We keep getting asked for a hand-guided gripper for 600 x 400 plastic small load carriers. The customers are parts suppliers and packing shops whose people move full boxes all day under an air balancer. I want our own: about 30 a year, mid-priced, and easy for a customer's fitter to repair with hand tools and spares off the shelf. We're a small stainless fabrication shop. There's no money for moulds or castings, and welded work comes out within about half a millimetre, with no machine big enough to true up a whole frame afterwards.

The carrier is 594 x 396 x 213 mm, with an opening of 571 x 375 at the rim. A ledge runs across each short end, its underside 71.5 mm below the rim. Rated load is 50 kg including the carrier. A swinging box can push 250 N outward at one end, and people shove the gripper with up to 200 N. If the air fails, the box must stay held. Nobody should have to work a catch: set the box down, and the gripper comes away. It must cope with floors sloping 5 degrees and with landing 8 mm off. It must also park on a bare bench without jamming.

Boxes stand close, so we have 50 mm free at each short end. Contents stop 25 mm below the rim. While carrying, the top of the lifting eye may be at most 450 mm above the rim, and the balancer hook needs a swivelling eye at least 20 mm wide. Keep the gripper under 15 kg. The balancer's two-lever valve rides on it: a 50 mm square block with four M5 threads on 30 x 35 mm. Its angle should adjust over at least 70 degrees for tall and short people. Everything gets wiped down with a damp cloth daily, so no rust, please.

**Design reasoning**

## What the box and the hoist ask for

The box gives two usable features: the rim opening to locate in, and the end ledges to lift by. The load cases are:

- Hook: (50 + 12.7) kg × 9.81 = 615 N. I design for 620 N.
- Each end, with the load centred: 25 kg × 9.81 = 245 N down, with 250 N outward from a swing.
- Operator: 200 N at the valve grip or a handle.

| Question | Options | Choice and reason |
|---|---|---|
| How to hold | Squeeze the end walls, or hook the ledges | Hook. At a friction of 0.2, squeezing needs 490 / (2 × 0.2) = 1,225 N on each thin plastic wall |
| What shuts the jaws | Air cylinder, or the hoist's own pull | The hoist. A 32 mm cylinder at 6 bar gives 480 N, but needs a lock valve to hold when air fails |
| What guides the jaws | Two long rails, or one central spine | One spine. Two rails need four sleeves in line, which welding to 0.5 mm can't promise |
| How to let go | Hand catch, indexing rotor, or gravity latch | Gravity latch. A catch needs a hand every time, and a rotor needs several hardened toothed parts |

## Turning 80 mm of lift into 30 mm of grip

A column slides on a post in the middle of the frame. Two tie rods, 165 mm between pins, join it to the jaws. As it rises 80 mm, the rods steepen from 5.7 to 35.8 degrees and draw each jaw in by 165 × (cos 5.7° − cos 35.8°) = 30 mm.

The claws stand 630 mm apart when open, 18 mm clear of each end. Shut, they are 569 mm apart and reach 12 mm under each ledge. A 60 mm stroke would move a jaw only 18 mm, so the claws would just reach the ends and hook nothing. More stroke would cost headroom.

The hanging weight keeps the jaws shut. To force them open, each must be pushed with (50 + 9) kg × 9.81 / 2 / tan 35.8° = 400 N, against 250 N from a swing. An empty carrier leaves 80 N, but swings with only 250 × 2.6 / 50 = 13 N.

The stroke must end before the jaws press on the box. A stainless shoulder screw on the eye's axis carries a polyurethane ring, which meets the end of the post's bore. The ring sees 620 N / 82 mm² = 7.6 MPa, and the screw's 6.25 mm neck 620 N / 30.7 mm² = 20 MPa, besides some 120 MPa from tightening to 6 N m. The jaw plates then still stand 5.7 mm off the box, less 0.7 mm per millimetre that the ring squeezes or creeps, which has to be measured.

## Letting go on every second lift

A pendulum hangs from the column, and its 4 mm pin runs round a heart-shaped cam on the frame. After a set-down the pin waits at a step. On the next lift it catches in the cam's notch after 15.6 mm, and the gripper comes off with its jaws open, 16 mm clear of each end. The next set-down drops the pin past the cam's horn, and the lift after that makes the whole stroke.

Gravity needs no spring, but it feels slope. The horn's tip is 8.4 degrees off plumb, so 5 degrees leaves 3.4 in hand. A 200 N snatch bends the pin to 200 × 4.9 / 6.3 = 156 MPa, so it is a hardened dowel.

## Sliding fits in welded tubes

Welding pulls the tubes, and I can't machine them afterwards. So the fits are adjusted by shims, chosen once each bore has been measured:

- Each jaw sleeve runs on eight bronze buttons in the spine, with 0.2 mm of play a side. They carry the load.
- The column runs on eight acetal pads, with about 0.15 mm a side. They are 21.6 mm wide, to resist steering, and leave about 0.8 degrees of free twist.

The tie-rod pins are 7.8 mm in 8 mm bores, so a rod floats about 2.7 degrees sideways and the column's twist doesn't bend it. The bushes in the lugs are acetal, since steel-backed ones would rust. If a rod had to bear half of all that hangs, it would pull with 59 kg × 9.81 / 2 / sin 35.8° = 495 N and press its bushes with 495 / (7.8 × 6) = 10.6 MPa, to be checked against the maker's limit for slow turning.

## Where the steel works hardest

- **Spine:** 245 N × 291 mm = 71 N m. At the centre, where a 17 mm bore cuts top and bottom, the modulus is about 1,040 mm³, which gives 69 MPa.
- **Post:** with the column up and the valve at its highest setting, 200 N at the grip acts 210 mm above the lower pads. The necked, bored section has about 1,100 mm³, so it sees 38 MPa. At the foot the push gives 200 N × 309 mm = 62 N m; the weld and the spine's 2.5 mm top wall there have still to be worked out.
- **Jaw plate:** 24 N m at the arm's underside, over a section 100 mm wide and 4.76 thick, gives 64 MPa on average. I estimate 140 MPa at the arm's corners, to be proved by load test.

## Finding the rim

Four corner pads and four side locators measure 568 x 373 over their faces. Their outer faces carry ramps 16 mm high at 30 degrees, 9.2 mm wide. With the clearance, they catch the rim from 10 mm aside. They reach at most 19 mm into the box.

## The operator's side

The valve sits on a bracket clamped to the column, so its hoses don't see the stroke. A plate with holes every 22.5 degrees sets its tilt, and one M4 screw locks it. A 200 N push gives about 23.5 N m, or 1,175 N on that screw at 20 mm radius: 134 MPa in shear. Sideways, the same push bends the bracket's 20 x 9.53 mm arm with 200 N × 159 mm, which gives 105 MPa.

Two bow handles sit on the long side away from the valve. All four outriggers have rivet nuts, so the handles can change sides, and the warning plate with them. The hoses are the customer's, and the elbows take 6 mm tube.

## Pieces at thirty a year

Sawing, laser cutting and short machining jobs need no tooling beyond jigs. They ask for stock sections, flat outlines and holes finished after welding.

| Pieces | Material | Process |
|---|---|---|
| Spine, column | 304 tube, 30 x 3 and 35 x 3 | Saw, mill |
| Post, column cap, pivot block | 304 bar | Saw, turn or mill |
| Cross tubes, rails, jaw arms, claws | 304 tube and bar | Saw, drill or ream |
| Jaw plates, lugs, bracket and other plates | 304 plate | Laser, then drill, tap or ream |
| Warning plate | 304 sheet | Laser, engrave |
| Pendulum | 304 plate | Laser, grind, ream |
| Cam | 420 stainless | Mill, harden |
| Corner pads, rim locators, column pads | Acetal | Mill |
| Latch housing | Acetal | Laser, drill |
| Claw soles | Acetal | Turn |
| Jaw buttons, pendulum sleeve | Phosphor bronze | Turn |
| Tie rods, clevis pins | 303 stainless | Turn |
| Buffer, stop ring | NBR, polyurethane | Laser, saw |

Bought: swivel eye (M10, 400 kg), stainless shoulder screw, clevises, acetal bushes, handles, valve, fittings and fasteners.

## Assembly and service

1. Weld frame, column, jaws and bracket in fixtures, and dress the sleeves inside.
2. Measure the bores, pick shims, and press in buttons, pads and soles.
3. Slide on the jaws, lower the column over the post, and fit the stop screw from below.
4. Set both rods to 165 mm and pin them with E-clips.
5. Fit cam, pendulum, housing and cover, then handles, warning plate, eye and valve.

The clamp bolts have a washer under each head as well as each nut. They enter the dome nuts by 5 mm; without the head washers they would go in 6.6 mm, close to the nuts' blind ends. Pads, locators, rods and latch come off with hand tools, while worn buttons must be pressed or driven out. The bushes are pressed in too, so an M5 draw bolt comes with each gripper, with a 9.5 mm washer to push on the bush and a sleeve to receive it. Its 8.5 mm head follows the bush through the lug's 10 mm hole. Clevises, bushes and screws are catalogue items, while pads, buttons and soles come from us.

## Check against the brief

| Target | Verdict |
|---|---|
| 50 kg | To be tested under proof load; for a centred load the stresses above stay under 304's yield, about 200 MPa. Life isn't shown: fatigue at the welds and the spine's bore has to be worked out for all-day lifting |
| 250 N outward | Grip met when full: 400 N needed on each jaw; the jaw plate's corners are to be load-tested |
| 200 N push | Met in the bracket arm, at 105 of about 200 MPa, and in the lock screw, at 134 of about 260 MPa in shear if it is A2-70. Not shown at the post's foot; steering twist to be felt on the first unit |
| Holds without air | Met while the hoist holds the load: the grip uses none. Whether the customers' balancers hold without air is to be asked |
| No catch to work | Met in geometry; latch cycle to be tested |
| 5 degree slope | To be tested; 8.4 degrees at the horn, less friction |
| 8 mm off | Met in geometry at 10 mm; sliding home to be tested |
| Parks without jamming | To be tested, on acetal soles |
| 50 mm at each end | Met: 41 mm, or 49 mm when 8 mm off |
| Contents 25 mm down | Met: 19 mm |
| Eye at most 450 mm up | Met with the present eye: 401 mm carrying |
| Eye 20 mm wide | Met with the present eye: 25 mm, though only 18.5 mm is free in height above its bolt's head; the buyer's hook has to be checked against that |
| Under 15 kg | Met by estimate: 12.7 kg |
| 70 degrees of tilt | Met: 90 degrees, in five positions |
| No rust | Missed: eye, valve guard and levers are coated steel. A stainless swivel eye has to be found, and its rating, width and height checked. Guard and levers are to be cut by us in stainless, once the valve's rivet holes, axle and lever travel have been measured. The stop screw is stainless and the rod bushes are plastic. The cam and latch pin are hardened stainless, which resists damp less than 304: to be tested |
| Valve mounting | Met: 50 mm foot with four M5 clearance holes on 30 x 35 mm |
| Hand-tool repair, shelf spares | Missed: the draw bolt changes the bushes, but worn buttons must be pressed or driven out. Their pegs should be a push fit, since the sleeves hold them in; how buttons and shims stay put until the sleeve is on has to be worked out. Shelf spares are missed too, as pads, buttons, soles and latch parts come from us. Question to the buyer: will a kit of our own parts do in place of shelf spares? |
| Mid price | Not costed; shop hours and bought parts have to be priced |

Slack in the hoist opens the jaws, so a box set down on an obstacle is released there and can fall on someone. The brief wants the gripper to let go at set-down, so this risk stays open. A 137 x 40 mm plate, engraved in 5 mm letters and screwed to a free pair of rivet nuts on the valve's side, warns people to lower boxes only where their whole base is borne, with everyone's feet clear. I have to ask the buyer whether that is enough, or whether a hand release may be added.

Three weak spots remain. An operator who loses count lifts off without the box and must set down again. After parking, too, the next lift shuts the jaws, and they'd land on a rim unless touched down once more. The latch needs a visible mark of its state, which isn't drawn yet. Landing more than 10 mm off leaves the gripper perched on the rim, to be pushed home by hand. Picking shims costs bench time on every unit.

The model that follows still has the coated eye, guard and levers, and the pressed buttons; stainless parts and a push fit must take their place before its release. The draw bolt, its washer and sleeve aren't in it yet.

design.py (build123d, millimetres) builds the pieces and their assembly, and ends with product, the parts list, where each made piece names the folder of its shop programs. Its other words: bodies: what moves as one, the first standing still; joins: how the copies of a body hold; joints: a tree, each at 0 in the pose drawn; after: joints that move first; holds_by: the pair that keeps a setting, or hand, or load; loose: taken away before the rest moves; flexible: thin and springy; stops: copies that meet at the end of a range; loops: pins that close a linkage; followers: pushed along until they touch; order: each copy with the way it comes from, and how far; show: about six seconds of the product at work; comes_out: pulls right out; carries: the load of its use; yearly: how many are made in a year; spec: the ratings, loads, sizes and flows of such a product; drives: what moves each axis; tools: tool points with their payload. Part 1 of 2:

FILE: design.py
"""Self-closing gripper for 600 x 400 small load carriers.

The hoist lifts the column, two tie rods draw the jaws in under the crate's end ledges, and a
pendulum in a heart cam keeps the jaws open on every second lift.
"""

import math

from build123d import *


# Crate: VDA 4500 R-KLT 6422
CRATE_L, CRATE_W, CRATE_H, CRATE_R = 594, 396, 213, 8
CRATE_FOOT = (564, 368, 15)
CRATE_MOUTH = (571, 375, 20)  # the stacking step inside the rim
CRATE_ROOM = (544, 364)
CRATE_WALL, CRATE_SILL = 3, 7
CRATE_LEDGE_Z = 143  # the rib that the claws go under
CRATE_BAND_Z = (175, 198)
CRATE_CORNER_RIB_Z = (49, 79, 111)
CRATE_SIDE_RIB_X = (83, 117, 236, 266)
CRATE_END_RIB_Y = (136, 166)
CRATE_GRIP_Z, CRATE_SHAFT_Y, CRATE_SHAFT_W = 187, 106, 34
CRATE_SOCKET_D = 12
CRATE_CORNER_WEB = 3  # how far the corner webs stand back from the ribs
CRATE_CARD_X, CRATE_CARD_W, CRATE_CARD_H, CRATE_CARD_D = 99, 216, 76, 8  # label holder
CRATE_CARD_FLARE, CRATE_CARD_LIP, CRATE_CARD_RIBS = (5, 16), (8, 66, 5), (50, 2, 1.5)
CRATE_RIM_SLOT, CRATE_RIM_SLOT_X = (8, 3), (185, 201)
CRATE_STRAP_SLOT, CRATE_STRAP_X, CRATE_RIM_DIP = (18, 5), 258, 2

# Stock sheet
T_SHIM, T_COVER, T_LIGHT, T_HEAVY, T_STRUT = 0.46, 1.9, 4.76, 6.35, 9.53
CLEARANCE = {4: 4.5, 5: 5.5, 6: 6.6}
COUNTERBORE = {4: 10, 6: 13}
LEAD_IN = 0.4  # at the mouths of reamed holes and on spigots
PITCH = {4: 0.7, 5: 0.8, 6: 1, 8: 1.25, 10: 1.5}

# Square tubes: side, wall, corner radius
FRAME_TUBE = (25, 2, 3)
GUIDE_TUBE = (30, 3, 4)
SLEEVE_TUBE = (35, 2, 4)  # jaw arms, bought without an inside seam
COLUMN_TUBE = (35, 3, 4)  # likewise; it bears the pendant's clamp
FRAME, GUIDE, SLEEVE = FRAME_TUBE[0], GUIDE_TUBE[0], SLEEVE_TUBE[0]

# Frame
FRAME_Z = CRATE_H + T_HEAVY  # underside of all its tubes
SPINE_Z = FRAME_Z + GUIDE / 2
SPINE_L = 600  # its ends lie inside the jaw arms
TRACK_W, TRACK_X = 29, 150  # its sides are milled to this all along, top and underside where the jaws run
SEAT_H, SEAT_PLAY = 0.5, 0.2  # shallow seats in the spine place what is welded to it
TOP_SEAT, SIDE_SEAT = GUIDE / 2 - SEAT_H, TRACK_W / 2 - SEAT_H  # their floors, from the spine's axis
CROSS_X, CROSS_L = 98, 190
CROSS_END = SIDE_SEAT + CROSS_L + T_COVER
VENT_D, VENT_AT = 4, 60  # lets the welding gas out
RAIL_Y, RAIL_L = 134, 172
RAIL_X = CROSS_X + FRAME / 2
REST_L, REST_W, REST_R = 82, 56, 3
BLOCK_H, BLOCK_R, BLOCK_LEAD, BLOCK_EDGE = 19, 6, 5, 2  # pads and locators
RAMP_H, RAMP_ANGLE = 16, 30  # their outer faces slide off a rim that lies up to 10 aside
RAMP_W = RAMP_H * math.tan(math.radians(RAMP_ANGLE))
LOCATOR_W, LOCATOR_Y, LOCATOR_PITCH, LOCATOR_SCREW = 36, 168.5, 58, 6
LOCATOR_SEAT = 8.2  # plastic under the washers
REST_Y = CROSS_END - REST_W / 2
PAD_L, PAD_W, PAD_X = 44, 64, 262
PAD_SCREW, PAD_PITCH, PAD_SHIFT, PAD_SEAT = 4, 14, -4, 11  # the screws stand inboard of the ramp
SPACER_L, SPACER_W, SPACER_R = 36, 20, 2
PAD_HOLES = [(PAD_SHIFT + side * PAD_PITCH / 2, 0) for side in (1, -1)]
LOCATOR_HOLES = [(0, side * LOCATOR_PITCH / 2) for side in (1, -1)]

# Bought bow handle, on M6 rivet nuts
HANDLE_X, HANDLE_PITCH = 213, 117
HANDLE_L, HANDLE_W, HANDLE_H = 137, 25, 42
HANDLE_FOOT, HANDLE_BAR, HANDLE_KNEE, HANDLE_SEAT = 21, 7, 16, 12
HANDLE_SCREW, HANDLE_WELL, HANDLE_WELL_R = 6, (14, 20), 2
RIVET_NUT_HOLE, RIVET_NUT_BODY, RIVET_NUT_HEAD, RIVET_NUT_HT = 9, 8.9, 9.9, 0.6
RIVET_NUT_L, RIVET_NUT_TL, RIVET_NUT_NECK = 14.5, 6.5, 7.2
WARNING_W = 40  # the warning plate lies on a free pair of rivet nuts

# Jaw slides: greased bronze buttons, pressed into the spine's milled ends
# Each lies on DIN 988 shim rings, 0 to 1 thick, picked to leave 0.2 of play a side in the welded arm (bore 30 to 32).
JAW_GLIDE, JAW_GLIDE_H, JAW_GLIDE_PEG = 20, 1.3, 8.05  # pocket, head, and the peg's press fit
GLIDE_POCKET_H, GLIDE_HOLE, GLIDE_PLAY = 1, 8, 0.2
GLIDE_PEG_L, GLIDE_LEAD = 2.5, 0.3
SHIM_RING_BORE, SHIM_RING_OD, SHIM_RING_T = 13, 19, 0.5  # it backs the button's rim
SPINE_GLIDE_X = (-286, -218, 218, 286)  # the weld of the arm's lug never passes over them
GUIDE_LEAD = 1  # chamfer that the sleeves start on

# Column slide: acetal pads as wide as the post's necks, so that they take the steering torque
# Each lies on a shim, 0 to 0.91 thick, picked to leave 0.15 of play a side in the welded column (bore 28.1 to 29.9).
POST_GLIDE_W, POST_GLIDE_L, POST_GLIDE_H, POST_GLIDE_R, POST_GLIDE_LEAD = 21.6, 24, 3, 1, 0.5
PEG_HOLE, PEG_D, SHIM_HOLE = 6, 6.1, 6.5  # acetal pegs are pressed into reamed holes
NECK_W, NECK_L = 21.8, POST_GLIDE_L + GLIDE_PLAY
POST_GLIDE_Z = (99, 202)

# Post and column
STROKE = 80
POST, POST_Z, POST_L = 25, SPINE_Z + TOP_SEAT, 218.5  # bright square bar
BUFFER_W, BUFFER_T, BUFFER_R = 25, 4, 2  # on top of the post
COLUMN_L, CAP_H = 220, 10
CAP_SEAT_W, CAP_SEAT_H, CAP_SEAT_R = 31, 2.5, 3.5  # milled with the column's end, it keeps the stop bolt on the post's axis
CAP_PILOT_PLAY, CAP_PILOT_H, CAP_LEAD = 0.1, 2, 0.5
CAP_PILOT_W, CAP_PILOT_R = CAP_SEAT_W - CAP_PILOT_PLAY, CAP_SEAT_R
CAP_BOSS_D, CAP_BOSS_L = 15, 23  # takes the stop bolt
CAP_Z = POST_Z + POST_L + BUFFER_T + CAP_PILOT_H
COLUMN_Z = CAP_Z - COLUMN_L
BREATHER_D, BREATHER_Y, BREATHER_UP = 5, -8, 122  # in the column's left wall

# Stroke stop: the load hangs on the eye's axis, from a shoulder screw ISO 7379 with a polyurethane ring on its head
STOP_D, STOP_L, STOP_HEAD_D, STOP_HEAD_H, STOP_KEY, STOP_KEY_DEPTH = 10, 120, 16, 7, 5, 4.2
STOP_THREAD, STOP_THREAD_L, STOP_NECK_D, STOP_NECK_L = 8, 13, 6.25, 2.8
STOP_RING_D, STOP_RING_BORE, STOP_RING_H = 15, 9.6, 8  # stretched over the shoulder
STOP_Z = CAP_Z - CAP_BOSS_L - STOP_L  # under the screw's head
POST_BORE, POST_THROAT, POST_WELL = 17, 11, 21  # room for the head, the shoulder and the cap's boss
POST_BORE_L = STOP_Z + STOP_RING_H + STROKE - POST_Z

# Bought swivel eye bolt, RUD VRS M10 pattern
EYE_THREAD, EYE_SHANK = 10, 15
EYE_TAPPED, EYE_DRILLED = 17.5, 20  # depths in the cap
EYE_OUT, EYE_IN, EYE_T, EYE_UP = 42, 25, 10, 23
EYE_BASE_D, EYE_BASE_H = 28, 18
EYE_NECK_D, EYE_NECK_H, EYE_HEAD_D, EYE_HEAD_H, EYE_PLAY = 13, 10, 17, 7, 0.1

# Jaws
ARM_X, ARM_L = 185, 148
JAW_X = ARM_X + ARM_L
JAW_W, JAW_H, JAW_SKIRT, JAW_SHOULDER_R, JAW_R = 222, 132, 31, 8, 2
JAW_TOP = SPINE_Z + SLEEVE / 2
CLAW_W, CLAW_H, CLAW_R = 18, 16, 1
CLAW_TOP = JAW_TOP - JAW_H + CLAW_H
SOLE_D, SOLE_H, SOLE_PITCH = 10, 3, 186  # the parked gripper's jaws slide open on these
SOLE_PEG_L, SOLE_HOLE_L, SOLE_HOLE_POINT = 8, 10, 1.8

# Tie rods, with clevises DIN 71752 G 8 x 16
LINK_L = 165
INNER_X, INNER_Z = 32, COLUMN_Z + 33
LUG_W, ARM_LUG_UP = 18, 18
OUTER_Z = JAW_TOP + ARM_LUG_UP
LINK_ANGLE = math.degrees(math.asin((INNER_Z - OUTER_Z) / LINK_L))
LINK_ANGLE_SHUT = math.degrees(math.asin((INNER_Z + STROKE - OUTER_Z) / LINK_L))
OUTER_X = INNER_X + LINK_L * math.cos(math.radians(LINK_ANGLE))
JAW_TRAVEL = OUTER_X - INNER_X - LINK_L * math.cos(math.radians(LINK_ANGLE_SHUT))
ROD_D, ROD_THREAD_L, ROD_CHAMFER, ROD_SHORT = 8, 26, 0.9, 18
ROD_L = LINK_L - 2 * ROD_SHORT
CLEVIS_W, CLEVIS_GAP, CLEVIS_THROAT, CLEVIS_TAIL, CLEVIS_TAIL_R = 16, 8.2, 16, 10, 5
CLEVIS_L, CLEVIS_NECK_D, CLEVIS_NECK_L = 32, 14, 12
BUSH_BORE, BUSH_OD, BUSH_L, BUSH_LEAD = 8, 10, 6, 0.3  # one in each lug
PIN_D = 7.8  # a rod floats 2.7 degrees sideways, twice the column's twist under a full push
PIN_GRIP, PIN_TIP, PIN_CHAMFER = 16.2, 2, 0.5
PIN_HEAD_D, PIN_HEAD_H = 12, 2
CLIP_GROOVE_D, CLIP_GROOVE_W = 6, 0.75  # DIN 6799 6
CLIP_OD, CLIP_T, CLIP_MOUTH = 12, 0.7, 5.3

# Latch; its outlines are measured from the pendulum's pivot with the column down
LATCH_Z = COLUMN_Z + 41
PIVOT_BLOCK_L, PIVOT_BLOCK_H, PIVOT_BLOCK_T, PIVOT_SCREW = 30, 18, 18, 5
RECESS_D, RECESS_H, SWING_LEFT, SWING_RIGHT = 13, 5.5, 24.5, 21  # the recess's flanks stop the pendulum
PENDULUM_W, PENDULUM_ANGLE, PENDULUM_BORE = 12, 17, 8
PENDULUM_T = 4.5  # ground to this from plate
PENDULUM_L, PENDULUM_WAIST, PENDULUM_FOOT = 60, 42, 9
PIVOT_SLEEVE_D, PIVOT_SLEEVE_L = 7.94, 4.8  # packed with damping grease
PIVOT_SLEEVE_BORE, PIVOT_SLEEVE_MOUTH = 5.2, 5.9  # the mouth clears the fillet under the screw's head
PIVOT_FLANGE_D, PIVOT_FLANGE_T, PIVOT_SLEEVE_LEAD = 12, 1.5, 0.2
LATCH_PIN_D, LATCH_PIN_L, LATCH_PIN_SEAT = 4, 12, 3.97  # press fit
BOX_W, BOX_TOP, BOX_BOTTOM, BOX_R = 67, -33, -73, 2
BOX_SCREW, BOX_SCREWS = 4, ((-25, -68), (25, -68))
CAM_SCREWS = ((-24, -58), (24, -58))  # countersunk: they centre the cam, and the pin passes over them
RELIEF_D, RELIEFS = 6, [(x, LATCH_Z + z - SPINE_Z) for x, z in CAM_SCREWS]  # in the spine's wall, behind the cam screws' tips
BASE_H = 28  # flush with the spine's top
HOUSING_T = 16
HOUSING_LEG, HOUSING_FLOOR, HOUSING_R = 4, 7, 12
CAM_BACK, CAM_H, CAM_LAND, CAM_TIP_R, CAM_BEND_R = 3.5, 10.5, 1, 0.6, 3
CAM_ROOT_R, NOTCH_R = 0.762, 2.4  # the cutter's corner, and the pin's seat
HEART_APEX, HEART_FLANK = (18, -10.5), (18, -17)
HEART_KNEE, HEART_HORN, HEART_NOTCH = (6, -38), (-9.4, -53.5), (-9.4, -37.3)  # the horn's tip is 8.4 degrees off plumb
HEART_LOBE, HEART_SHOULDER = (-21.6, -51), (-21.6, -45)  # the pin is under the lobe 4 before the column is down
STEP_X = LATCH_PIN_D / 2 - PENDULUM_L * math.sin(math.radians(PENDULUM_ANGLE))
STEP_TIP, STEP_FOOT, STEP_W = -45, -63, 3.5  # before its corners are rounded
CAM_Y = -SIDE_SEAT - T_LIGHT
COVER_Y = CAM_Y - CAM_BACK - HOUSING_T
PIVOT_Y = -SLEEVE / 2 - PIVOT_BLOCK_T + RECESS_H
PENDULUM_Y = PIVOT_Y - PIVOT_FLANGE_T

# Pendant bracket
CLAMP_W, CLAMP_R, CLAMP_PITCH, CLAMP_BOLT = 60, 3, 46, 6
CLAMP_T = 15.88
CLAMP_Z = COLUMN_Z + 180
CLAMP_Y = SLEEVE / 2 + CLAMP_T
TILT_Y, TILT_Z, TILT_ANGLE, TILT_BOLT = 85, CLAMP_Z + 20, 18, 6
STRUT_TOP, STRUT_BOTTOM, STRUT_FLARE, STRUT_BOSS_R, STRUT_R = -12, -32, 9, 10, 4
STRUT_KNEE_TOP, STRUT_KNEE_BOTTOM, STRUT_NOSE = -26, -15, (3.5, -26)
INDEX_R, INDEX_HOLE_R, INDEX_STEP, INDEX_FIRST, INDEX_HOLES = 25, 20, 22.5, 67.5, 12
INDEX_REACH, INDEX_NOTCH, INDEX_FILLET = 33, (13, 6), 2
LOCK_SCREW, LOCK_SCREW_L, LOCK_HOLE = 4, 12, 8  # the index hole that is in use
LOCK_ANGLE = math.radians(TILT_ANGLE + INDEX_FIRST + LOCK_HOLE * INDEX_STEP)
LOCK_AT = (INDEX_HOLE_R * math.cos(LOCK_ANGLE), INDEX_HOLE_R * math.sin(LOCK_ANGLE))
FOOT_R, FOOT_PITCH, FOOT_SCREW = 2, (30, 35), 5

# Bought pendant of the air balancer, with G 1/8 ports
VALVE_W, VALVE_D, VALVE_TAP = 50, 55, 10
PORT_D, PORT_PITCH, PORT_L, PORT_DEPTH, AIRWAY = 9.728, 0.907, 7, 9, 5
PORTS = SUPPLY_PORT, NEEDLE_PORT, EXHAUST_PORT, SPEED_PORT = (-1, 18), (-16, 33), (1, 38), (16, 46)
SIDE_PLUG_AT, SIDE_PLUG_D, SIDE_PLUG_H = (8, 3), 6, 1  # closes a cross drilling
GRIP_D, GRIP_L, GRIP_Y, GRIP_R = 30, 133, 36.5, 10
GRIP_STUD, GRIP_STUD_L = 10, 15
GUARD_T, GUARD_OUTLINE = 2, ((42, 25), (74, 25), (81, -20), (42, -23))
GUARD_RIVETS = ((49, 19), (49, -17))
LEVER_W, LEVER_X, LEVER_T, LEVER_L, LEVER_TIP = 21, 12, 2, 36, (14, -52)
LEVER_GAP, LEVER_Z, LEVER_AXLE, LEVER_HUB = 5, 17, 4, 8
LEVER_SWING = math.degrees(math.asin(LEVER_GAP / LEVER_L))
NEEDLE_NIPPLE, NEEDLE_BODY, NEEDLE_UP, NEEDLE_STEM = 20, (15, 14, 47), 37, 19
NEEDLE_COLLAR, NEEDLE_PANEL, NEEDLE_PLUG, NEEDLE_PLUG_UP = (12, 5), (9, 41, 0.5), (8, 2.5), 51
NEEDLE_TOP = NEEDLE_NIPPLE + NEEDLE_BODY[2] + NEEDLE_COLLAR[1]
KNOB_D, KNOB_L, KNOB_SEAT, SPINDLE_D = 17, 23, 8, 8
ELBOW_BODY, ELBOW_UP, ELBOW_L, ELBOW_NUT, ELBOW_TURN = 13, 12, 30, (14, 10), 220

# Standard fasteners, by thread
SOCKET_HEAD = {4: (7, 4, 3), 5: (8.5, 5, 4), 6: (10, 6, 5)}  # ISO 4762: diameter, height, key
BUTTON_HEAD = {4: (7.6, 2.2, 2.5), 5: (9.5, 2.75, 3), 6: (10.5, 3.3, 4)}  # ISO 7380
SUNK_HEAD = {4: (8.96, 2.48, 2.5)}  # ISO 10642
WASHER = {4: (4.3, 9, 0.8), 6: (6.4, 12, 1.6)}  # ISO 7089: bore, outside, thickness
SMALL_WASHER_T, WASHER_T = WASHER[4][2], WASHER[6][2]
NUT, DOME_NUT, INSERT_NUT = (13, 6.8), (10, 4.8), (10, 5.2)  # flats and height of the hexagon

UP = (Align.CENTER, Align.CENTER, Align.MIN)
DOWN = (Align.CENTER, Align.CENTER, Align.MAX)
QUARTERS = (0, 90, 180, 270)

# Floors of the glides' pockets and necks; z points outward
SPINE_GLIDES = [Pos(x, 0, 0) * Rot(a, 0, 0) * Pos(0, 0, TRACK_W / 2 - GLIDE_POCKET_H) for x in SPINE_GLIDE_X for a in QUARTERS]
POST_GLIDES = [Pos(0, 0, z) * Rot(0, 0, a) * Rot(0, 90, 0) * Pos(0, 0, NECK_W / 2) for z in POST_GLIDE_Z for a in QUARTERS]
# Seats in the spine, by the turn of their face from the top: place along it, and width
SPINE_SEATS = {0: [(0, POST)], 90: [(-CROSS_X, FRAME), (0, BOX_W), (CROSS_X, FRAME)], 270: [(-CROSS_X, FRAME), (CROSS_X, FRAME)]}


def tube_section(size, plane):
    side, wall, radius = size
    with BuildSketch(plane) as section:
        RectangleRounded(side, side, radius)
        RectangleRounded(side - 2 * wall, side - 2 * wall, radius - wall, mode=Mode.SUBTRACT)
    return section.sketch


def corners(sketch, *points):
    """The vertices of a sketch that lie nearest to these points."""
    return [sketch.vertices().sort_by_distance(point)[0] for point in points]


# ---------------------------------------------------------------- frame


def make_spine():
    with BuildPart() as spine:
        Box(SPINE_L, TRACK_W, TRACK_W)
        chamfer(spine.faces().filter_by(Axis.X).edges(), GUIDE_LEAD)
        Box(2 * TRACK_X, TRACK_W, GUIDE)
        extrude(tube_section(GUIDE_TUBE, Plane.YZ), SPINE_L, both=True, mode=Mode.INTERSECT)
        with Locations(*SPINE_GLIDES):
            Cylinder(JAW_GLIDE / 2, GLIDE_POCKET_H, align=UP, mode=Mode.SUBTRACT)
            Cylinder(GLIDE_HOLE / 2, GUIDE_TUBE[1], align=DOWN, mode=Mode.SUBTRACT)
        for turn, seats in SPINE_SEATS.items():
            for x, width in seats:
                with Locations(Rot(turn, 0, 0) * Pos(x, 0, SIDE_SEAT if turn else TOP_SEAT)):
                    Box(width + SEAT_PLAY, GUIDE, SEAT_H, align=UP, mode=Mode.SUBTRACT)
        Hole(POST_BORE / 2)  # the stop bolt's way in; a pin through it centres the post for welding
        with BuildSketch(Plane.XZ), Locations(*RELIEFS):
            Circle(RELIEF_D / 2)
        extrude(amount=GUIDE, mode=Mode.SUBTRACT)
    return spine.part


def make_post():
    with BuildPart() as post:
        Box(POST, POST, POST_L, align=UP)
        chamfer(post.edges().group_by(Axis.Z)[-1], GUIDE_LEAD)
        with Locations(*POST_GLIDES):
            Box(NECK_L, POST, (POST - NECK_W) / 2, align=UP, mode=Mode.SUBTRACT)
            Cylinder(PEG_HOLE / 2, (NECK_W - POST_THROAT) / 2, align=DOWN, mode=Mode.SUBTRACT)
        Cylinder(POST_BORE / 2, POST_BORE_L, align=UP, mode=Mode.SUBTRACT)  # its end carries the load
        with Locations((0, 0, POST_L)):
            CounterBoreHole(POST_THROAT / 2, POST_BORE / 2, POST_WELL)
    return post.part


def make_cross_tube():
    with BuildPart() as tube:
        extrude(tube_section(FRAME_TUBE, Plane.YZ), CROSS_L)
        with Locations((VENT_AT, 0, 0)):
            Cylinder(VENT_D / 2, FRAME, align=DOWN, mode=Mode.SUBTRACT)
    return tube.part


def make_rail():
    with BuildPart() as rail:
        extrude(tube_section(FRAME_TUBE, Plane.YZ), RAIL_L)
        with Locations((HANDLE_X - RAIL_X, 0, 0)), GridLocations(HANDLE_PITCH, 0, 2, 1):
            Cylinder(RIVET_NUT_HOLE / 2, FRAME, align=UP, mode=Mode.SUBTRACT)
    return rail.part


def make_tube_cap():
    with BuildPart() as cap:
        with BuildSketch():
            RectangleRounded(FRAME, FRAME, FRAME_TUBE[2])
        extrude(amount=T_COVER)
    return cap.part


def make_rest_plate():
    with BuildPart() as plate:
        with BuildSketch():
            RectangleRounded(REST_L, REST_W, REST_R)
        extrude(amount=T_HEAVY)
        with Locations((0, LOCATOR_Y - REST_Y, T_HEAVY)), GridLocations(LOCATOR_PITCH, 0, 2, 1):
            Hole(LOCATOR_SCREW / 2)
    return plate.part


def make_warning_plate():
    with BuildPart() as plate:
        with BuildSketch():
            RectangleRounded(HANDLE_L, WARNING_W, REST_R)
        extrude(amount=T_COVER)
        with Locations((0, 0, T_COVER)), GridLocations(HANDLE_PITCH, 0, 2, 1):
            Hole(CLEARANCE[HANDLE_SCREW] / 2)
    return plate.part


def make_pad_spacer():
    with BuildPart() as spacer:
        with BuildSketch():
            RectangleRounded(SPACER_L, SPACER_W, SPACER_R)
        extrude(amount=T_LIGHT)
        with Locations((0, 0, T_LIGHT)), Locations(*PAD_HOLES):
            Hole(PAD_SCREW / 2)
    return spacer.part


def centring_block(length, width, holes, screw, seat):
    """A plastic block that finds the crate's rim; its ramp faces +x, and z points down in the product."""
    with BuildPart() as block:
        with BuildSketch():
            RectangleRounded(length, width, BLOCK_R)
        extrude(amount=BLOCK_H)
        chamfer(block.edges().group_by(Axis.Z)[-1], BLOCK_LEAD)
        fillet(block.edges().group_by(Axis.Z)[0], BLOCK_EDGE)
        with BuildSketch(Plane.XZ), Locations((length / 2, BLOCK_H)):
            Polygon((0, 0), (-RAMP_W, 0), (0, -RAMP_H), align=None)
        extrude(amount=width, both=True, mode=Mode.SUBTRACT)
        with Locations((0, 0, BLOCK_H)), Locations(*holes):
            CounterBoreHole(CLEARANCE[screw] / 2, COUNTERBORE[screw] / 2, BLOCK_H - seat)
    return block.part


def make_corner_pad():
    return centring_block(PAD_L, PAD_W, PAD_HOLES, PAD_SCREW, PAD_SEAT)


def make_rim_locator():
    return centring_block(LOCATOR_W, REST_L, LOCATOR_HOLES, LOCATOR_SCREW, LOCATOR_SEAT)


def button(head_d, head_h, peg_d, peg_l):
    with BuildPart() as glide:
        Cylinder(head_d / 2, head_h, align=UP)
        chamfer(glide.edges().group_by(Axis.Z)[-1], GLIDE_LEAD)
        Cylinder(peg_d / 2, peg_l, align=DOWN)
        chamfer(glide.edges().group_by(Axis.Z)[0], GLIDE_LEAD)
    return glide.part


def make_jaw_glide():
    return button(JAW_GLIDE - GLIDE_PLAY, JAW_GLIDE_H, JAW_GLIDE_PEG, GLIDE_PEG_L)


def make_post_glide():
    with BuildPart() as glide:
        with BuildSketch():
            RectangleRounded(POST_GLIDE_L, POST_GLIDE_W, POST_GLIDE_R)
        extrude(amount=POST_GLIDE_H)
        chamfer(glide.edges().group_by(Axis.Z)[-1], POST_GLIDE_LEAD)
        Cylinder(PEG_D / 2, GLIDE_PEG_L, align=DOWN)
        chamfer(glide.edges().group_by(Axis.Z)[0], GLIDE_LEAD)
    return glide.part


def make_glide_shim():
    with BuildPart() as shim:
        with BuildSketch():
            RectangleRounded(POST_GLIDE_L, POST_GLIDE_W, POST_GLIDE_R)
            Circle(SHIM_HOLE / 2, mode=Mode.SUBTRACT)
        extrude(amount=T_SHIM)
    return shim.part


# ---------------------------------------------------------------- column


def make_column():
    with BuildPart() as column:
        extrude(tube_section(COLUMN_TUBE, Plane.XY), COLUMN_L)
        with BuildSketch(Plane.XY.offset(COLUMN_L)):
            RectangleRounded(CAP_SEAT_W, CAP_SEAT_W, CAP_SEAT_R)
        extrude(amount=-CAP_SEAT_H, mode=Mode.SUBTRACT)
        with BuildSketch(Plane.YZ), Locations((BREATHER_Y, BREATHER_UP)):
            Circle(BREATHER_D / 2)
        extrude(amount=-SLEEVE, mode=Mode.SUBTRACT)
    return column.part


def make_column_cap():
    with BuildPart() as cap:
        with BuildSketch():
            RectangleRounded(SLEEVE, SLEEVE, COLUMN_TUBE[2])
        extrude(amount=CAP_H)
        with BuildSketch():
            RectangleRounded(CAP_PILOT_W, CAP_PILOT_W, CAP_PILOT_R)
        extrude(amount=-CAP_PILOT_H)
        chamfer(cap.edges().group_by(Axis.Z)[0] + cap.edges().group_by(Axis.Z)[-1], CAP_LEAD)
        Cylinder(CAP_BOSS_D / 2, CAP_BOSS_L, align=DOWN)
        chamfer(cap.edges().group_by(Axis.Z)[0], CAP_LEAD)
        with Locations((0, 0, CAP_H)):
            Hole(EYE_THREAD / 2, EYE_TAPPED)
            Hole((EYE_THREAD - PITCH[EYE_THREAD]) / 2, EYE_DRILLED)
            Hole(STOP_THREAD / 2)
    return cap.part


def make_buffer():
    with BuildPart() as buffer:
        with BuildSketch():
            RectangleRounded(BUFFER_W, BUFFER_W, BUFFER_R)
            Circle(POST_BORE / 2, mode=Mode.SUBTRACT)
        extrude(amount=BUFFER_T)
    return buffer.part


def make_stop_ring():
    with BuildPart() as ring:
        Cylinder(STOP_RING_D / 2, STOP_RING_H, align=UP)
        Hole(STOP_RING_BORE / 2)
    return ring.part


def lug(reach):
    """An eye for a clevis, welded on at x = -reach."""
    with BuildPart() as eye:
        with BuildSketch():
            Circle(LUG_W / 2)
            Rectangle(reach, LUG_W, align=(Align.MAX, Align.CENTER))
        extrude(amount=T_HEAVY)
        with Locations((0, 0, T_HEAVY)):
            CounterSinkHole(BUSH_OD / 2, BUSH_OD / 2 + LEAD_IN, counter_sink_angle=90)
    return eye.part


def make_column_lug():
    return lug(INNER_X - SLEEVE / 2)


# ---------------------------------------------------------------- jaws and tie rods


def make_jaw_arm():
    with BuildPart() as arm:
        extrude(tube_section(SLEEVE_TUBE, Plane.YZ), ARM_L)
    return arm.part


def make_arm_lug():
    return lug(ARM_LUG_UP)


def make_jaw_plate():
    with BuildPart() as plate:
        with BuildSketch() as outline:
            with BuildLine():
                Polyline((0, 0), (JAW_W / 2, 0), (JAW_W / 2, JAW_SKIRT), (SLEEVE / 2, JAW_H), (0, JAW_H))
                mirror(about=Plane.YZ)
            make_face()
            fillet(outline.vertices().group_by(Axis.Y)[1], JAW_SHOULDER_R)
            fillet(corners(outline, (JAW_W / 2, 0), (-JAW_W / 2, 0)), JAW_R)
        extrude(amount=T_LIGHT)
    return plate.part


def make_claw():
    with BuildPart() as claw:
        with BuildSketch(Plane.YZ):
            RectangleRounded(CLAW_W, CLAW_H, CLAW_R)
        extrude(amount=JAW_W / 2, both=True)
        with Locations(Rot(180, 0, 0) * Pos(0, 0, CLAW_H / 2)), GridLocations(SOLE_PITCH, 0, 2, 1):
            CounterSinkHole(PEG_HOLE / 2, PEG_HOLE / 2 + LEAD_IN, SOLE_HOLE_L, counter_sink_angle=90)
            with Locations((0, 0, -SOLE_HOLE_L)):  # the drill's point
                Cone(0, PEG_HOLE / 2, SOLE_HOLE_POINT, align=DOWN, mode=Mode.SUBTRACT)
    return claw.part


def make_claw_sole():
    return button(SOLE_D, SOLE_H, PEG_D, SOLE_PEG_L)


def make_tie_rod():
    with BuildPart() as rod:
        Cylinder(ROD_D / 2, ROD_L, align=UP)
        chamfer(rod.edges().filter_by(GeomType.CIRCLE), ROD_CHAMFER)
    return rod.part


def make_clevis_pin():
    with BuildPart() as pin:
        Cylinder(PIN_HEAD_D / 2, PIN_HEAD_H, align=DOWN)
        Cylinder(PIN_D / 2, PIN_GRIP + CLIP_GROOVE_W + PIN_TIP, align=UP)
        chamfer(pin.edges().group_by(Axis.Z)[0] + pin.edges().group_by(Axis.Z)[-1], PIN_CHAMFER)
        with BuildSketch(Plane.XY.offset(PIN_GRIP)):
            Circle(PIN_D)
            Circle(CLIP_GROOVE_D / 2, mode=Mode.SUBTRACT)
        extrude(amount=CLIP_GROOVE_W, mode=Mode.SUBTRACT)
    return pin.part


# ---------------------------------------------------------------- latch


def make_pivot_block():
    with BuildPart() as block:
        Box(PIVOT_BLOCK_L, PIVOT_BLOCK_H, PIVOT_BLOCK_T, align=UP)
        with BuildSketch(Plane.XY.offset(PIVOT_BLOCK_T)):  # the room that the pendulum sweeps
            Circle(RECESS_D / 2)
            for swing in (-SWING_LEFT, 0, SWING_RIGHT):
                Rectangle(PENDULUM_W, PIVOT_BLOCK_H, rotation=swing, align=(Align.CENTER, Align.MAX))
        extrude(amount=-RECESS_H, mode=Mode.SUBTRACT)
        Hole(PIVOT_SCREW / 2)
    return block.part


def make_pendulum_sleeve():
    with BuildPart() as sleeve:
        Cylinder(PIVOT_FLANGE_D / 2, PIVOT_FLANGE_T, align=DOWN)
        Cylinder(PIVOT_SLEEVE_D / 2, PIVOT_SLEEVE_L, align=UP)
        chamfer(sleeve.edges().group_by(Axis.Z)[-1], PIVOT_SLEEVE_LEAD)
        with Locations((0, 0, PIVOT_SLEEVE_L)):
            CounterSinkHole(PIVOT_SLEEVE_BORE / 2, PIVOT_SLEEVE_MOUTH / 2, counter_sink_angle=90)
    return sleeve.part


def make_pendulum():
    with BuildPart() as pendulum:
        with BuildSketch():
            with BuildLine():
                RadiusArc((0, PENDULUM_W / 2), (PENDULUM_W / 2, 0), PENDULUM_W / 2)
                Polyline((PENDULUM_W / 2, 0), (PENDULUM_W / 2, -PENDULUM_WAIST), (PENDULUM_FOOT / 2, -PENDULUM_L))
                RadiusArc((PENDULUM_FOOT / 2, -PENDULUM_L), (0, -PENDULUM_L - PENDULUM_FOOT / 2), PENDULUM_FOOT / 2)
                mirror(about=Plane.YZ)
            make_face()
        extrude(amount=PENDULUM_T)
        for y, bore in ((0, PENDULUM_BORE), (-PENDULUM_L, LATCH_PIN_SEAT)):
            with Locations(Pos(0, y, 0) * Rot(180, 0, 0)):
                CounterSinkHole(bore / 2, bore / 2 + LEAD_IN, counter_sink_angle=90)
    return pendulum.part


def latch_outline(height):
    """The outline that base, cam, housing and cover share, without their screw holes."""
    with BuildSketch() as outline, Locations((0, BOX_BOTTOM + height / 2)):
        RectangleRounded(BOX_W, height, BOX_R)
    return outline.sketch


def make_latch_base():
    with BuildPart() as base:
        extrude(latch_outline(BASE_H), T_LIGHT)
        with Locations(*BOX_SCREWS, *CAM_SCREWS):
            Hole(BOX_SCREW / 2)
    return base.part


def make_latch_cam():
    with BuildPart() as cam:
        with BuildSketch() as back:
            Polygon(HEART_APEX, HEART_SHOULDER, (HEART_APEX[0], HEART_SHOULDER[1]), align=None)
            fillet(corners(back, HEART_APEX), CAM_TIP_R)
            offset(amount=CAM_LAND)
            add(latch_outline(BOX_TOP - BOX_BOTTOM))
            fillet(corners(back, (HEART_NOTCH[0], BOX_TOP), (HEART_APEX[0], BOX_TOP)), CAM_BEND_R)
        extrude(amount=CAM_BACK)
        with BuildSketch() as heart:  # its notch holds the jaws open
            Polygon(HEART_APEX, HEART_SHOULDER, HEART_LOBE, HEART_NOTCH, HEART_HORN, HEART_KNEE, HEART_FLANK, align=None)
            fillet(corners(heart, HEART_NOTCH), NOTCH_R)
            fillet(corners(heart, HEART_SHOULDER, HEART_KNEE, HEART_FLANK), CAM_BEND_R)
            fillet(corners(heart, HEART_APEX, HEART_LOBE, HEART_HORN), CAM_TIP_R)
        extrude(amount=CAM_H)
        with BuildSketch() as step:  # keeps the pin under the notch after a set-down
            Polygon((STEP_X, STEP_TIP), (STEP_X, STEP_FOOT), (STEP_X + STEP_W, STEP_FOOT), align=None)
            fillet(step.vertices(), CAM_TIP_R)
        extrude(amount=CAM_H)
        floor = cam.faces().filter_by(Axis.Z).group_by(Axis.Z)[1][0]
        fillet(floor.inner_wires().edges(), CAM_ROOT_R)
        with Locations(*BOX_SCREWS):
            Hole(CLEARANCE[BOX_SCREW] / 2)
        with Locations((0, 0, CAM_BACK)), Locations(*CAM_SCREWS):
            CounterSinkHole(CLEARANCE[BOX_SCREW] / 2, SUNK_HEAD[BOX_SCREW][0] / 2, counter_sink_angle=90)
    return cam.part


def make_latch_housing():
    with BuildPart() as housing:
        with BuildSketch() as outline:
            add(latch_outline(BOX_TOP - BOX_BOTTOM))
            with Locations((0, BOX_BOTTOM + HOUSING_FLOOR)):
                RectangleRounded(BOX_W - 2 * HOUSING_LEG, BOX_W, HOUSING_R, align=(Align.CENTER, Align.MIN), mode=Mode.SUBTRACT)
        extrude(amount=HOUSING_T)
        with Locations(*BOX_SCREWS):
            Hole(CLEARANCE[BOX_SCREW] / 2)
    return housing.part


def make_latch_cover():
    with BuildPart() as cover:
        extrude(latch_outline(BOX_TOP - BOX_BOTTOM), T_COVER)
        with Locations(*BOX_SCREWS):
            Hole(CLEARANCE[BOX_SCREW] / 2)
    return cover.part


# ---------------------------------------------------------------- pendant bracket


def make_clamp_plate():
    with BuildPart() as plate:
        with BuildSketch():
            RectangleRounded(CLAMP_W, CLAMP_W, CLAMP_R)
        extrude(amount=CLAMP_T)
        with Locations((0, 0, CLAMP_T)), GridLocations(CLAMP_PITCH, CLAMP_PITCH, 2, 2):
            Hole(CLEARANCE[CLAMP_BOLT] / 2)
    return plate.part


def make_control_arm():
    root = CLAMP_Y - TILT_Y
    flare, elbow = (root + STRUT_FLARE, STRUT_BOTTOM), (STRUT_KNEE_BOTTOM, STRUT_BOTTOM)
    chin = (STRUT_KNEE_BOTTOM + STRUT_NOSE[1] - STRUT_BOTTOM, STRUT_NOSE[1])
    knee = (STRUT_KNEE_TOP, STRUT_TOP)
    brow = (STRUT_KNEE_TOP - STRUT_TOP + STRUT_BOSS_R, STRUT_BOSS_R)
    crown, nape, throat = (STRUT_BOSS_R, STRUT_BOSS_R), (STRUT_BOSS_R, -STRUT_FLARE), (STRUT_NOSE[0], STRUT_KNEE_BOTTOM)
    with BuildPart() as arm:
        with BuildSketch() as outline:
            Polygon((root, STRUT_TOP), (root, STRUT_BOTTOM - STRUT_FLARE), flare, elbow, chin, STRUT_NOSE, throat, nape, crown, brow, knee, align=None)
            fillet(corners(outline, flare, elbow, chin, STRUT_NOSE, throat, nape, brow, knee), STRUT_R)
            fillet(corners(outline, crown), STRUT_BOSS_R)
        extrude(amount=T_STRUT)
        Hole(CLEARANCE[TILT_BOLT] / 2)
        with Locations(LOCK_AT):
            Hole(LOCK_SCREW / 2)
    return arm.part


def make_index_plate():
    with BuildPart() as plate:
        with BuildSketch() as outline:
            Circle(INDEX_R)
            with Locations((0, -INDEX_R)):
                Rectangle(INDEX_REACH, INDEX_R + INDEX_NOTCH[1], align=Align.MIN)
            with Locations(INDEX_NOTCH):
                Rectangle(INDEX_R, INDEX_R, align=Align.MIN, mode=Mode.SUBTRACT)
            fillet(corners(outline, INDEX_NOTCH, (INDEX_NOTCH[0], INDEX_R)), INDEX_FILLET)
        extrude(amount=T_HEAVY)
        Hole(CLEARANCE[TILT_BOLT] / 2)
        with PolarLocations(INDEX_HOLE_R, INDEX_HOLES, INDEX_FIRST, INDEX_HOLES * INDEX_STEP):
            Hole(CLEARANCE[LOCK_SCREW] / 2)
    return plate.part


def make_valve_foot():
    with BuildPart() as foot:
        with BuildSketch():
            RectangleRounded(VALVE_W, VALVE_W, FOOT_R)
        extrude(amount=T_LIGHT)
        with GridLocations(*FOOT_PITCH, 2, 2):
            Hole(CLEARANCE[FOOT_SCREW] / 2)
    return foot.part


# ---------------------------------------------------------------- bought units


def make_valve_block():
    with BuildPart() as block:
        Box(VALVE_W, VALVE_D, VALVE_W, align=(Align.CENTER, Align.MIN, Align.CENTER))
        chamfer(block.edges(), 0.6)
        with Locations(Plane.XZ), GridLocations(*FOOT_PITCH, 2, 2):
            Cylinder(FOOT_SCREW / 2, VALVE_TAP, align=DOWN, mode=Mode.SUBTRACT)
        with Locations((0, 0, VALVE_W / 2)), Locations(*PORTS):
            Cylinder(PORT_D / 2, PORT_DEPTH, align=DOWN, mode=Mode.SUBTRACT)
        with Locations((0, GRIP_Y, -VALVE_W / 2)):
            Cylinder(GRIP_STUD / 2, GRIP_STUD_L + 2, align=UP, mode=Mode.SUBTRACT)
        with Locations(Plane.YZ.offset(-VALVE_W / 2)), Locations(SIDE_PLUG_AT):
            Cylinder(SIDE_PLUG_D / 2, SIDE_PLUG_H, align=UP, mode=Mode.SUBTRACT)
    return block.part


def make_valve_grip():
    with BuildPart() as grip:
        Cylinder(GRIP_D / 2, GRIP_L, align=DOWN)
        fillet(grip.edges().group_by(Axis.Z)[0], GRIP_R)
        Cylinder(GRIP_STUD / 2, GRIP_STUD_L, align=UP)
    return grip.part


def make_lever_guard():
    with BuildPart() as guard:
        with BuildSketch(Plane.YZ) as cheek:
            Polygon(*GUARD_OUTLINE[::-1], align=None)
            fillet(cheek.vertices(), 3)
        extrude(amount=VALVE_W / 2 + GUARD_T, both=True)
        with Locations((0, 0, VALVE_W / 2 - GUARD_T)):  # open below its roof
            Box(VALVE_W, 4 * VALVE_D, 2 * VALVE_W, align=DOWN, mode=Mode.SUBTRACT)
        Box(VALVE_W, 2 * VALVE_D, 2 * VALVE_W, mode=Mode.SUBTRACT)
        with BuildSketch(Plane.YZ), Locations((VALVE_D + LEVER_GAP, LEVER_Z)):
            Circle(LEVER_AXLE / 2)
        extrude(amount=VALVE_W / 2, both=True)
        with BuildSketch(Plane.YZ.offset(VALVE_W / 2 + GUARD_T)), Locations(*GUARD_RIVETS):
            Circle(3.5)
        rivet_heads = extrude(amount=1.5, taper=35)
        mirror(rivet_heads, Plane.YZ)
    return guard.part


def make_thumb_lever():
    tip_y, tip_z = LEVER_TIP
    with BuildPart() as lever:
        with BuildSketch(Plane.YZ):
            Polygon((0, 0), (0, -LEVER_L), LEVER_TIP, (tip_y + LEVER_T, tip_z + 1), (LEVER_T, 1 - LEVER_L), (LEVER_T, 0), align=None)
            Circle(LEVER_HUB / 2)
            Circle(LEVER_AXLE / 2 + 0.05, mode=Mode.SUBTRACT)
        extrude(amount=LEVER_W / 2, both=True)
    return lever.part


def hexagon(flats, plane=Plane.XY):
    with BuildSketch(plane) as sketch:
        RegularPolygon(flats / 2, 6, major_radius=False)
    return sketch.sketch


def make_needle_valve():
    side = Plane.YZ.shift_origin((0, 0, NEEDLE_UP))
    with BuildPart() as valve:
        with Locations((0, 0, NEEDLE_NIPPLE)):
            Box(*NEEDLE_BODY, align=UP)
        chamfer(valve.edges(), 1)
        with Locations(Plane.XZ.offset(NEEDLE_BODY[1] / 2)), Locations((0, NEEDLE_NIPPLE + NEEDLE_BODY[2] / 2)):
            Box(*NEEDLE_PANEL, align=DOWN, mode=Mode.SUBTRACT)
        with Locations(Plane.YZ.offset(-NEEDLE_BODY[0] / 2)), Locations((0, NEEDLE_PLUG_UP)):  # plug of its check valve
            Cylinder(NEEDLE_PLUG[0] / 2, NEEDLE_PLUG[1], align=DOWN)
        extrude(hexagon(NEEDLE_COLLAR[0], Plane.XY.offset(NEEDLE_TOP)), -NEEDLE_COLLAR[1])
        Cylinder(PORT_D / 2, PORT_L, align=DOWN)
        Cylinder(PORT_D / 2 + 0.5, NEEDLE_NIPPLE, align=UP)
        extrude(hexagon(12), 6)
        extrude(hexagon(12, side), -NEEDLE_BODY[0] / 2 - 4)  # gland nut
        with Locations(side):
            Cylinder(SPINDLE_D / 2, NEEDLE_STEM + KNOB_SEAT, align=DOWN)
        Hole(AIRWAY / 2)
        with Locations((0, 0, NEEDLE_TOP)):
            Cylinder(PORT_D / 2, PORT_DEPTH, align=DOWN, mode=Mode.SUBTRACT)
    return valve.part


def make_needle_knob():
    with BuildPart() as knob:
        Cylinder(KNOB_D / 2, KNOB_L, align=UP)
        chamfer(knob.edges().filter_by(GeomType.CIRCLE), 1.5)
        Cylinder(SPINDLE_D / 2, KNOB_SEAT, align=UP, mode=Mode.SUBTRACT)
        with Locations((0, 0, KNOB_L)):
            Cylinder(KNOB_D / 4, 1, align=DOWN, mode=Mode.SUBTRACT)
    return knob.part


def make_elbow():
    outlet = Plane.YZ.shift_origin((0, 0, ELBOW_UP))
    with BuildPart() as elbow:
        with Locations((0, 0, ELBOW_UP)):
            Box(ELBOW_BODY - 2, ELBOW_BODY - 2, ELBOW_BODY)
        chamfer(elbow.edges(), 1)
        Cylinder(PORT_D / 2, PORT_L, align=DOWN)
        Cylinder(PORT_D / 2 + 0.3, ELBOW_UP, align=UP)
        extrude(hexagon(ELBOW_NUT[0], outlet.offset(ELBOW_L)), -ELBOW_NUT[1])  # union nut
        with Locations(outlet):
            Cylinder(PORT_D / 2 - 0.4, ELBOW_L, align=UP)
            Cylinder(AIRWAY / 2 + 0.5, ELBOW_L, align=UP, mode=Mode.SUBTRACT)
        with Locations((0, 0, ELBOW_UP)):
            Cylinder(AIRWAY / 2, ELBOW_UP + PORT_L, align=DOWN, mode=Mode.SUBTRACT)
    return elbow.part


def make_silencer():
    with BuildPart() as silencer:
        Cylinder(5.5, 17, align=UP)
        fillet(silencer.edges().group_by(Axis.Z)[-1], 4)
        extrude(hexagon(12), 5)
        Cylinder(PORT_D / 2, PORT_L, align=DOWN)
    return silencer.part


def make_speed_screw():
    with BuildPart() as screw:
        Cylinder(PORT_D / 2, PORT_L, align=DOWN)
        extrude(hexagon(13), 9)
        extrude(hexagon(8), 14)  # lock nut
        Cylinder(2, 23, align=UP)
    return screw.part


def make_eye_ring():
    with BuildPart() as ring:
        with BuildSketch(Plane.XZ) as outline, Locations((0, EYE_UP)):
            RegularPolygon(EYE_OUT / 2, 8, major_radius=False)
            fillet(outline.vertices(), 8)
            Circle(EYE_IN / 2, mode=Mode.SUBTRACT)
        extrude(amount=EYE_T / 2, both=True)
        fillet(ring.faces().filter_by(Axis.Y).edges(), 3)
        with BuildPart(), Locations((0, 0, EYE_PLAY)):  # the domed foot
            with BuildSketch(Plane.XZ) as foot, Locations((0, EYE_PLAY)):
                Rectangle(EYE_BASE_D / 2, EYE_BASE_H, align=Align.MIN)
                fillet(corners(foot, (EYE_BASE_D, EYE_BASE_H)), EYE_BASE_D / 2 - 2)
            revolve(axis=Axis.Z)
            with BuildSketch(Plane.XZ), Locations((0, EYE_UP)):
                Circle(EYE_IN / 2 + 1)
            extrude(amount=EYE_BASE_D, both=True, mode=Mode.SUBTRACT)
        Cylinder(EYE_NECK_D / 2 + EYE_PLAY, EYE_UP, align=UP, mode=Mode.SUBTRACT)
        with Locations((0, 0, EYE_NECK_H - EYE_PLAY)):
            Cylinder(EYE_HEAD_D / 2 + 0.3, EYE_UP - EYE_NECK_H, align=UP, mode=Mode.SUBTRACT)
    return ring.part


def make_eye_bolt():
    with BuildPart() as bolt:
        Cylinder(EYE_THREAD / 2, EYE_SHANK, align=DOWN)
        Cylinder(EYE_NECK_D / 2, EYE_NECK_H, align=UP)
        with Locations((0, 0, EYE_NECK_H)):
            Cylinder(EYE_HEAD_D / 2, EYE_HEAD_H, align=UP)
        chamfer(bolt.edges().group_by(Axis.Z)[0] + bolt.edges().group_by(Axis.Z)[-1], 0.8)
        extrude(hexagon(6, Plane.XY.offset(EYE_NECK_H + EYE_HEAD_H)), -5, mode=Mode.SUBTRACT)
    return bolt.part


def make_handle():
    end, gap = HANDLE_L / 2, HANDLE_L / 2 - HANDLE_FOOT
    under = HANDLE_H - HANDLE_BAR
    with BuildPart() as handle:
        with BuildSketch(Plane.XZ) as side:
            with BuildLine():
                Polyline((0, under), (gap, under), (gap, 0), (end, 0), (end, HANDLE_KNEE), (end - HANDLE_KNEE, HANDLE_H), (0, HANDLE_H))
                mirror(about=Plane.YZ)
            make_face()
            fillet([v for v in side.vertices() if v.Y > 1 and abs(v.X) > 1], 3)
        extrude(amount=HANDLE_W / 2, both=True)
        fillet(handle.faces().filter_by(Axis.Y).edges().filter_by(lambda e: e.center().Z > 1), 2)
        with BuildSketch(Plane.XY.offset(HANDLE_SEAT)), GridLocations(HANDLE_PITCH, 0, 2, 1):
            RectangleRounded(*HANDLE_WELL, HANDLE_WELL_R)
        extrude(amount=HANDLE_H, mode=Mode.SUBTRACT)
        with GridLocations(HANDLE_PITCH, 0, 2, 1):
            Hole(CLEARANCE[HANDLE_SCREW] / 2)
            Cylinder(RIVET_NUT_HEAD / 2 + LEAD_IN, RIVET_NUT_HT, align=UP, mode=Mode.SUBTRACT)
    return handle.part


def make_clevis():
    with BuildPart() as clevis:
        with BuildSketch() as side:
            with Locations((-CLEVIS_TAIL, 0)):
                Rectangle(CLEVIS_TAIL + CLEVIS_L - CLEVIS_NECK_L, CLEVIS_W, align=(Align.MIN, Align.CENTER))
            fillet(side.vertices().group_by(Axis.X)[0], CLEVIS_TAIL_R)
        extrude(amount=CLEVIS_W / 2, both=True)
        chamfer(clevis.edges().group_by(Axis.X)[-1], 0.8)
        with Locations(Plane.YZ.offset(CLEVIS_L)):
            Cylinder(CLEVIS_NECK_D / 2, CLEVIS_NECK_L, align=DOWN)
            Hole(ROD_D / 2, CLEVIS_L - CLEVIS_THROAT + 1)
        Box(2 * CLEVIS_THROAT, CLEVIS_W, CLEVIS_GAP, mode=Mode.SUBTRACT)
        Hole(BUSH_BORE / 2)
    return clevis.part

def make_crate():
    (foot_l, foot_w, foot_h), (mouth_l, mouth_w, mouth_h), (room_l, room_w) = CRATE_FOOT, CRATE_MOUTH, CRATE_ROOM
    wall, step_z, sill_z = CRATE_WALL, CRATE_H - mouth_h, foot_h + CRATE_SILL
    face_x, face_y, card_half = room_l / 2 + wall, room_w / 2 + wall, CRATE_CARD_W / 2
    (flare_x, flare_z), (lip_w, lip_h, _), (rib_pitch, rib_w, rib_d) = CRATE_CARD_FLARE, CRATE_CARD_LIP, CRATE_CARD_RIBS
    with BuildPart() as crate:
        for z, length, width, height in (
            (0, foot_l, foot_w, foot_h),
            (foot_h, CRATE_L, CRATE_W, CRATE_SILL),
            (sill_z, 2 * face_x, 2 * face_y, step_z - sill_z),
            (step_z - wall, mouth_l + 2 * wall, mouth_w + 2 * wall, mouth_h),
            (CRATE_LEDGE_Z - wall / 2, CRATE_L, CRATE_W, wall),
            (CRATE_H - wall, CRATE_L, CRATE_W, wall),
        ):
            with BuildSketch(Plane.XY.offset(z)):
                RectangleRounded(length, width, CRATE_R)
            extrude(amount=height)
        for z in CRATE_BAND_Z + CRATE_CORNER_RIB_Z:  # level ribs stop at the end panels
            with BuildSketch(Plane.XY.offset(z)):
                RectangleRounded(CRATE_L, CRATE_W, CRATE_R)
                Rectangle(CRATE_L, 2 * CRATE_END_RIB_Y[0], mode=Mode.SUBTRACT)
                if z in CRATE_CORNER_RIB_Z:
                    Rectangle(2 * CRATE_SIDE_RIB_X[-1], CRATE_W, mode=Mode.SUBTRACT)
            extrude(amount=wall / 2, both=True)
        with BuildSketch(Plane.XY.offset(sill_z)):  # upright ribs
            for x in CRATE_SIDE_RIB_X:
                with GridLocations(2 * x, 0, 2, 1):
                    Rectangle(wall, CRATE_W)
            for y in CRATE_END_RIB_Y:
                with GridLocations(0, 2 * y, 1, 2):
                    Rectangle(CRATE_L, wall)
        extrude(amount=CRATE_H - sill_z)
        with BuildSketch(Plane.XY.offset(sill_z)):  # corner webs
            with BuildLine():
                Line((face_x - wall, face_y - wall), (CRATE_L / 2 - CRATE_CORNER_WEB - wall / 2, CRATE_W / 2 - CRATE_CORNER_WEB - wall / 2))
            trace(line_width=wall)
            mirror(about=Plane.YZ)
            mirror(about=Plane.XZ)
        extrude(amount=CRATE_H - sill_z)
        with Locations((0, 0, CRATE_GRIP_Z)):  # hand grips and lifting shafts
            Box(CRATE_L, 2 * CRATE_END_RIB_Y[0], wall)
            with GridLocations(0, 2 * CRATE_SHAFT_Y, 1, 2):
                Box(CRATE_L, CRATE_SHAFT_W, CRATE_H - CRATE_GRIP_Z, align=UP)
        for plane, half, face, socket, card in (
            (Plane.XZ, CRATE_W / 2, face_y, CRATE_SIDE_RIB_X[-1], CRATE_CARD_X),
            (Plane.YZ, CRATE_L / 2, face_x, CRATE_END_RIB_Y[-1], 0),
        ):
            for side in (plane, plane.rotated((0, 0, 180))):
                with Locations(side.offset(face)):
                    with Locations((0, CRATE_CORNER_RIB_Z[1])), GridLocations(2 * socket, 0, 2, 1):  # gripper sockets
                        Cylinder(CRATE_SOCKET_D / 2 + wall, half - face, align=UP)
                        Cylinder(CRATE_SOCKET_D / 2, half - face, align=UP, mode=Mode.SUBTRACT)
                with BuildSketch(side.offset(face).shift_origin(side.from_local_coords((card, sill_z, face)))):  # label holder
                    with BuildLine():
                        Polyline((card_half, 0), (card_half, CRATE_CARD_H), (card_half + flare_x, CRATE_CARD_H + flare_z))
                    trace(line_width=wall)
                    mirror(about=Plane.YZ)
                extrude(amount=CRATE_CARD_D)
                with Locations(side.offset(face)), Locations((card, sill_z)):
                    with GridLocations(CRATE_CARD_W - lip_w, 0, 2, 1):
                        Box(*CRATE_CARD_LIP, align=(Align.CENTER, Align.MIN, Align.MIN))
                    with GridLocations(rib_pitch, 0, 3, 1):
                        Box(rib_w, lip_h, rib_d, align=(Align.CENTER, Align.MIN, Align.MIN))
        for x, slot in (*((x, CRATE_RIM_SLOT) for x in CRATE_RIM_SLOT_X), (CRATE_STRAP_X, CRATE_STRAP_SLOT)):  # slots for a lid
            with Locations((0, 0, CRATE_H)), GridLocations(2 * x, (CRATE_W + mouth_w) / 2, 2, 2):
                Box(*slot, wall, align=DOWN, mode=Mode.SUBTRACT)
        with Locations((0, 0, CRATE_H)), GridLocations(0, 2 * CRATE_SHAFT_Y, 1, 2):  # the rim dips over the lifting shafts
            Box(CRATE_L, CRATE_SHAFT_W, CRATE_RIM_DIP, align=DOWN, mode=Mode.SUBTRACT)
        with BuildSketch(Plane.XY.offset(foot_h)):
            RectangleRounded(room_l, room_w, CRATE_R - wall)
        extrude(amount=CRATE_H, mode=Mode.SUBTRACT)
        with BuildSketch(Plane.XY.offset(step_z)):
            RectangleRounded(mouth_l, mouth_w, CRATE_R - wall)
        extrude(amount=mouth_h, mode=Mode.SUBTRACT)
        Box(foot_l - 2 * CRATE_R, foot_w - 2 * CRATE_R, foot_h - wall, align=UP, mode=Mode.SUBTRACT)
    return crate.part


# ---------------------------------------------------------------- standard parts


def make_socket_screw(d, length):
    head_d, head_h, key = SOCKET_HEAD[d]
    with BuildPart() as screw:
        Cylinder(head_d / 2, head_h, align=UP)
        Cylinder(d / 2, length, align=DOWN)
        chamfer(screw.edges().group_by(Axis.Z)[0] + screw.edges().group_by(Axis.Z)[-1], d / 10)
        extrude(hexagon(key, Plane.XY.offset(head_h)), -0.55 * head_h, mode=Mode.SUBTRACT)
    return screw.part


def make_button_screw(d, length):
    head_d, head_h, key = BUTTON_HEAD[d]
    with BuildPart() as screw:
        with BuildSketch(Plane.XZ):
            with BuildLine():
                Polyline((0.6 * key, head_h), (0, head_h), (0, -length), (d / 2, -length), (d / 2, 0), (head_d / 2, 0), (head_d / 2, 0.15 * head_h))
                RadiusArc((head_d / 2, 0.15 * head_h), (0.6 * key, head_h), -0.6 * head_d)
            make_face()
        revolve(axis=Axis.Z)
        chamfer(screw.edges().group_by(Axis.Z)[0], d / 10)
        extrude(hexagon(key, Plane.XY.offset(head_h)), -0.6 * head_h, mode=Mode.SUBTRACT)
    return screw.part


def make_sunk_screw(d, length):
    head_d, head_h, key = SUNK_HEAD[d]
    with BuildPart() as screw:
        Cylinder(d / 2, length, align=DOWN)
        chamfer(screw.edges().group_by(Axis.Z)[0], d / 10)
        Cone(d / 2, head_d / 2, head_h, align=DOWN)
        extrude(hexagon(key), -0.6 * head_h, mode=Mode.SUBTRACT)
    return screw.part


def nut_body(flats, height):
    with BuildPart() as body:
        Cylinder(0.58 * flats, height, align=UP)
        chamfer(body.edges().filter_by(GeomType.CIRCLE), 0.07 * flats)
        extrude(hexagon(flats), height, mode=Mode.INTERSECT)
    return body.part


def make_lock_nut():  # ISO 4032 M8
    with BuildPart() as nut:
        add(nut_body(*NUT))
        Hole(ROD_D / 2)
    return nut.part


def make_dome_nut():  # DIN 1587 M6
    with BuildPart() as nut:
        Cylinder(4.75, 12, align=UP)
        fillet(nut.edges().group_by(Axis.Z)[-1], 4.5)
        add(nut_body(*DOME_NUT))
        Cylinder(CLAMP_BOLT / 2, 8, align=UP, mode=Mode.SUBTRACT)
    return nut.part


def make_insert_nut():  # ISO 7040 M6
    with BuildPart() as nut:
        Cylinder(4.7, 7, align=UP)
        fillet(nut.edges().group_by(Axis.Z)[-1], 0.7)
        add(nut_body(*INSERT_NUT))
        Hole(TILT_BOLT / 2)
    return nut.part


def make_washer(d):
    bore, outside, thickness = WASHER[d]
    with BuildPart() as washer:
        Cylinder(outside / 2, thickness, align=UP)
        Hole(bore / 2)
    return washer.part


def make_lug_bush():
    with BuildPart() as bush:
        Cylinder(BUSH_OD / 2, BUSH_L, align=UP)
        chamfer(bush.edges().filter_by(GeomType.CIRCLE), BUSH_LEAD)
        Hole(BUSH_BORE / 2)
    return bush.part


def make_e_clip():
    with BuildPart() as clip:
        with BuildSketch():
            Circle(CLIP_OD / 2)
            Circle(CLIP_GROOVE_D / 2, mode=Mode.SUBTRACT)
            Rectangle(CLIP_MOUTH, CLIP_OD, align=(Align.CENTER, Align.MAX), mode=Mode.SUBTRACT)
        extrude(amount=CLIP_T)
    return clip.part
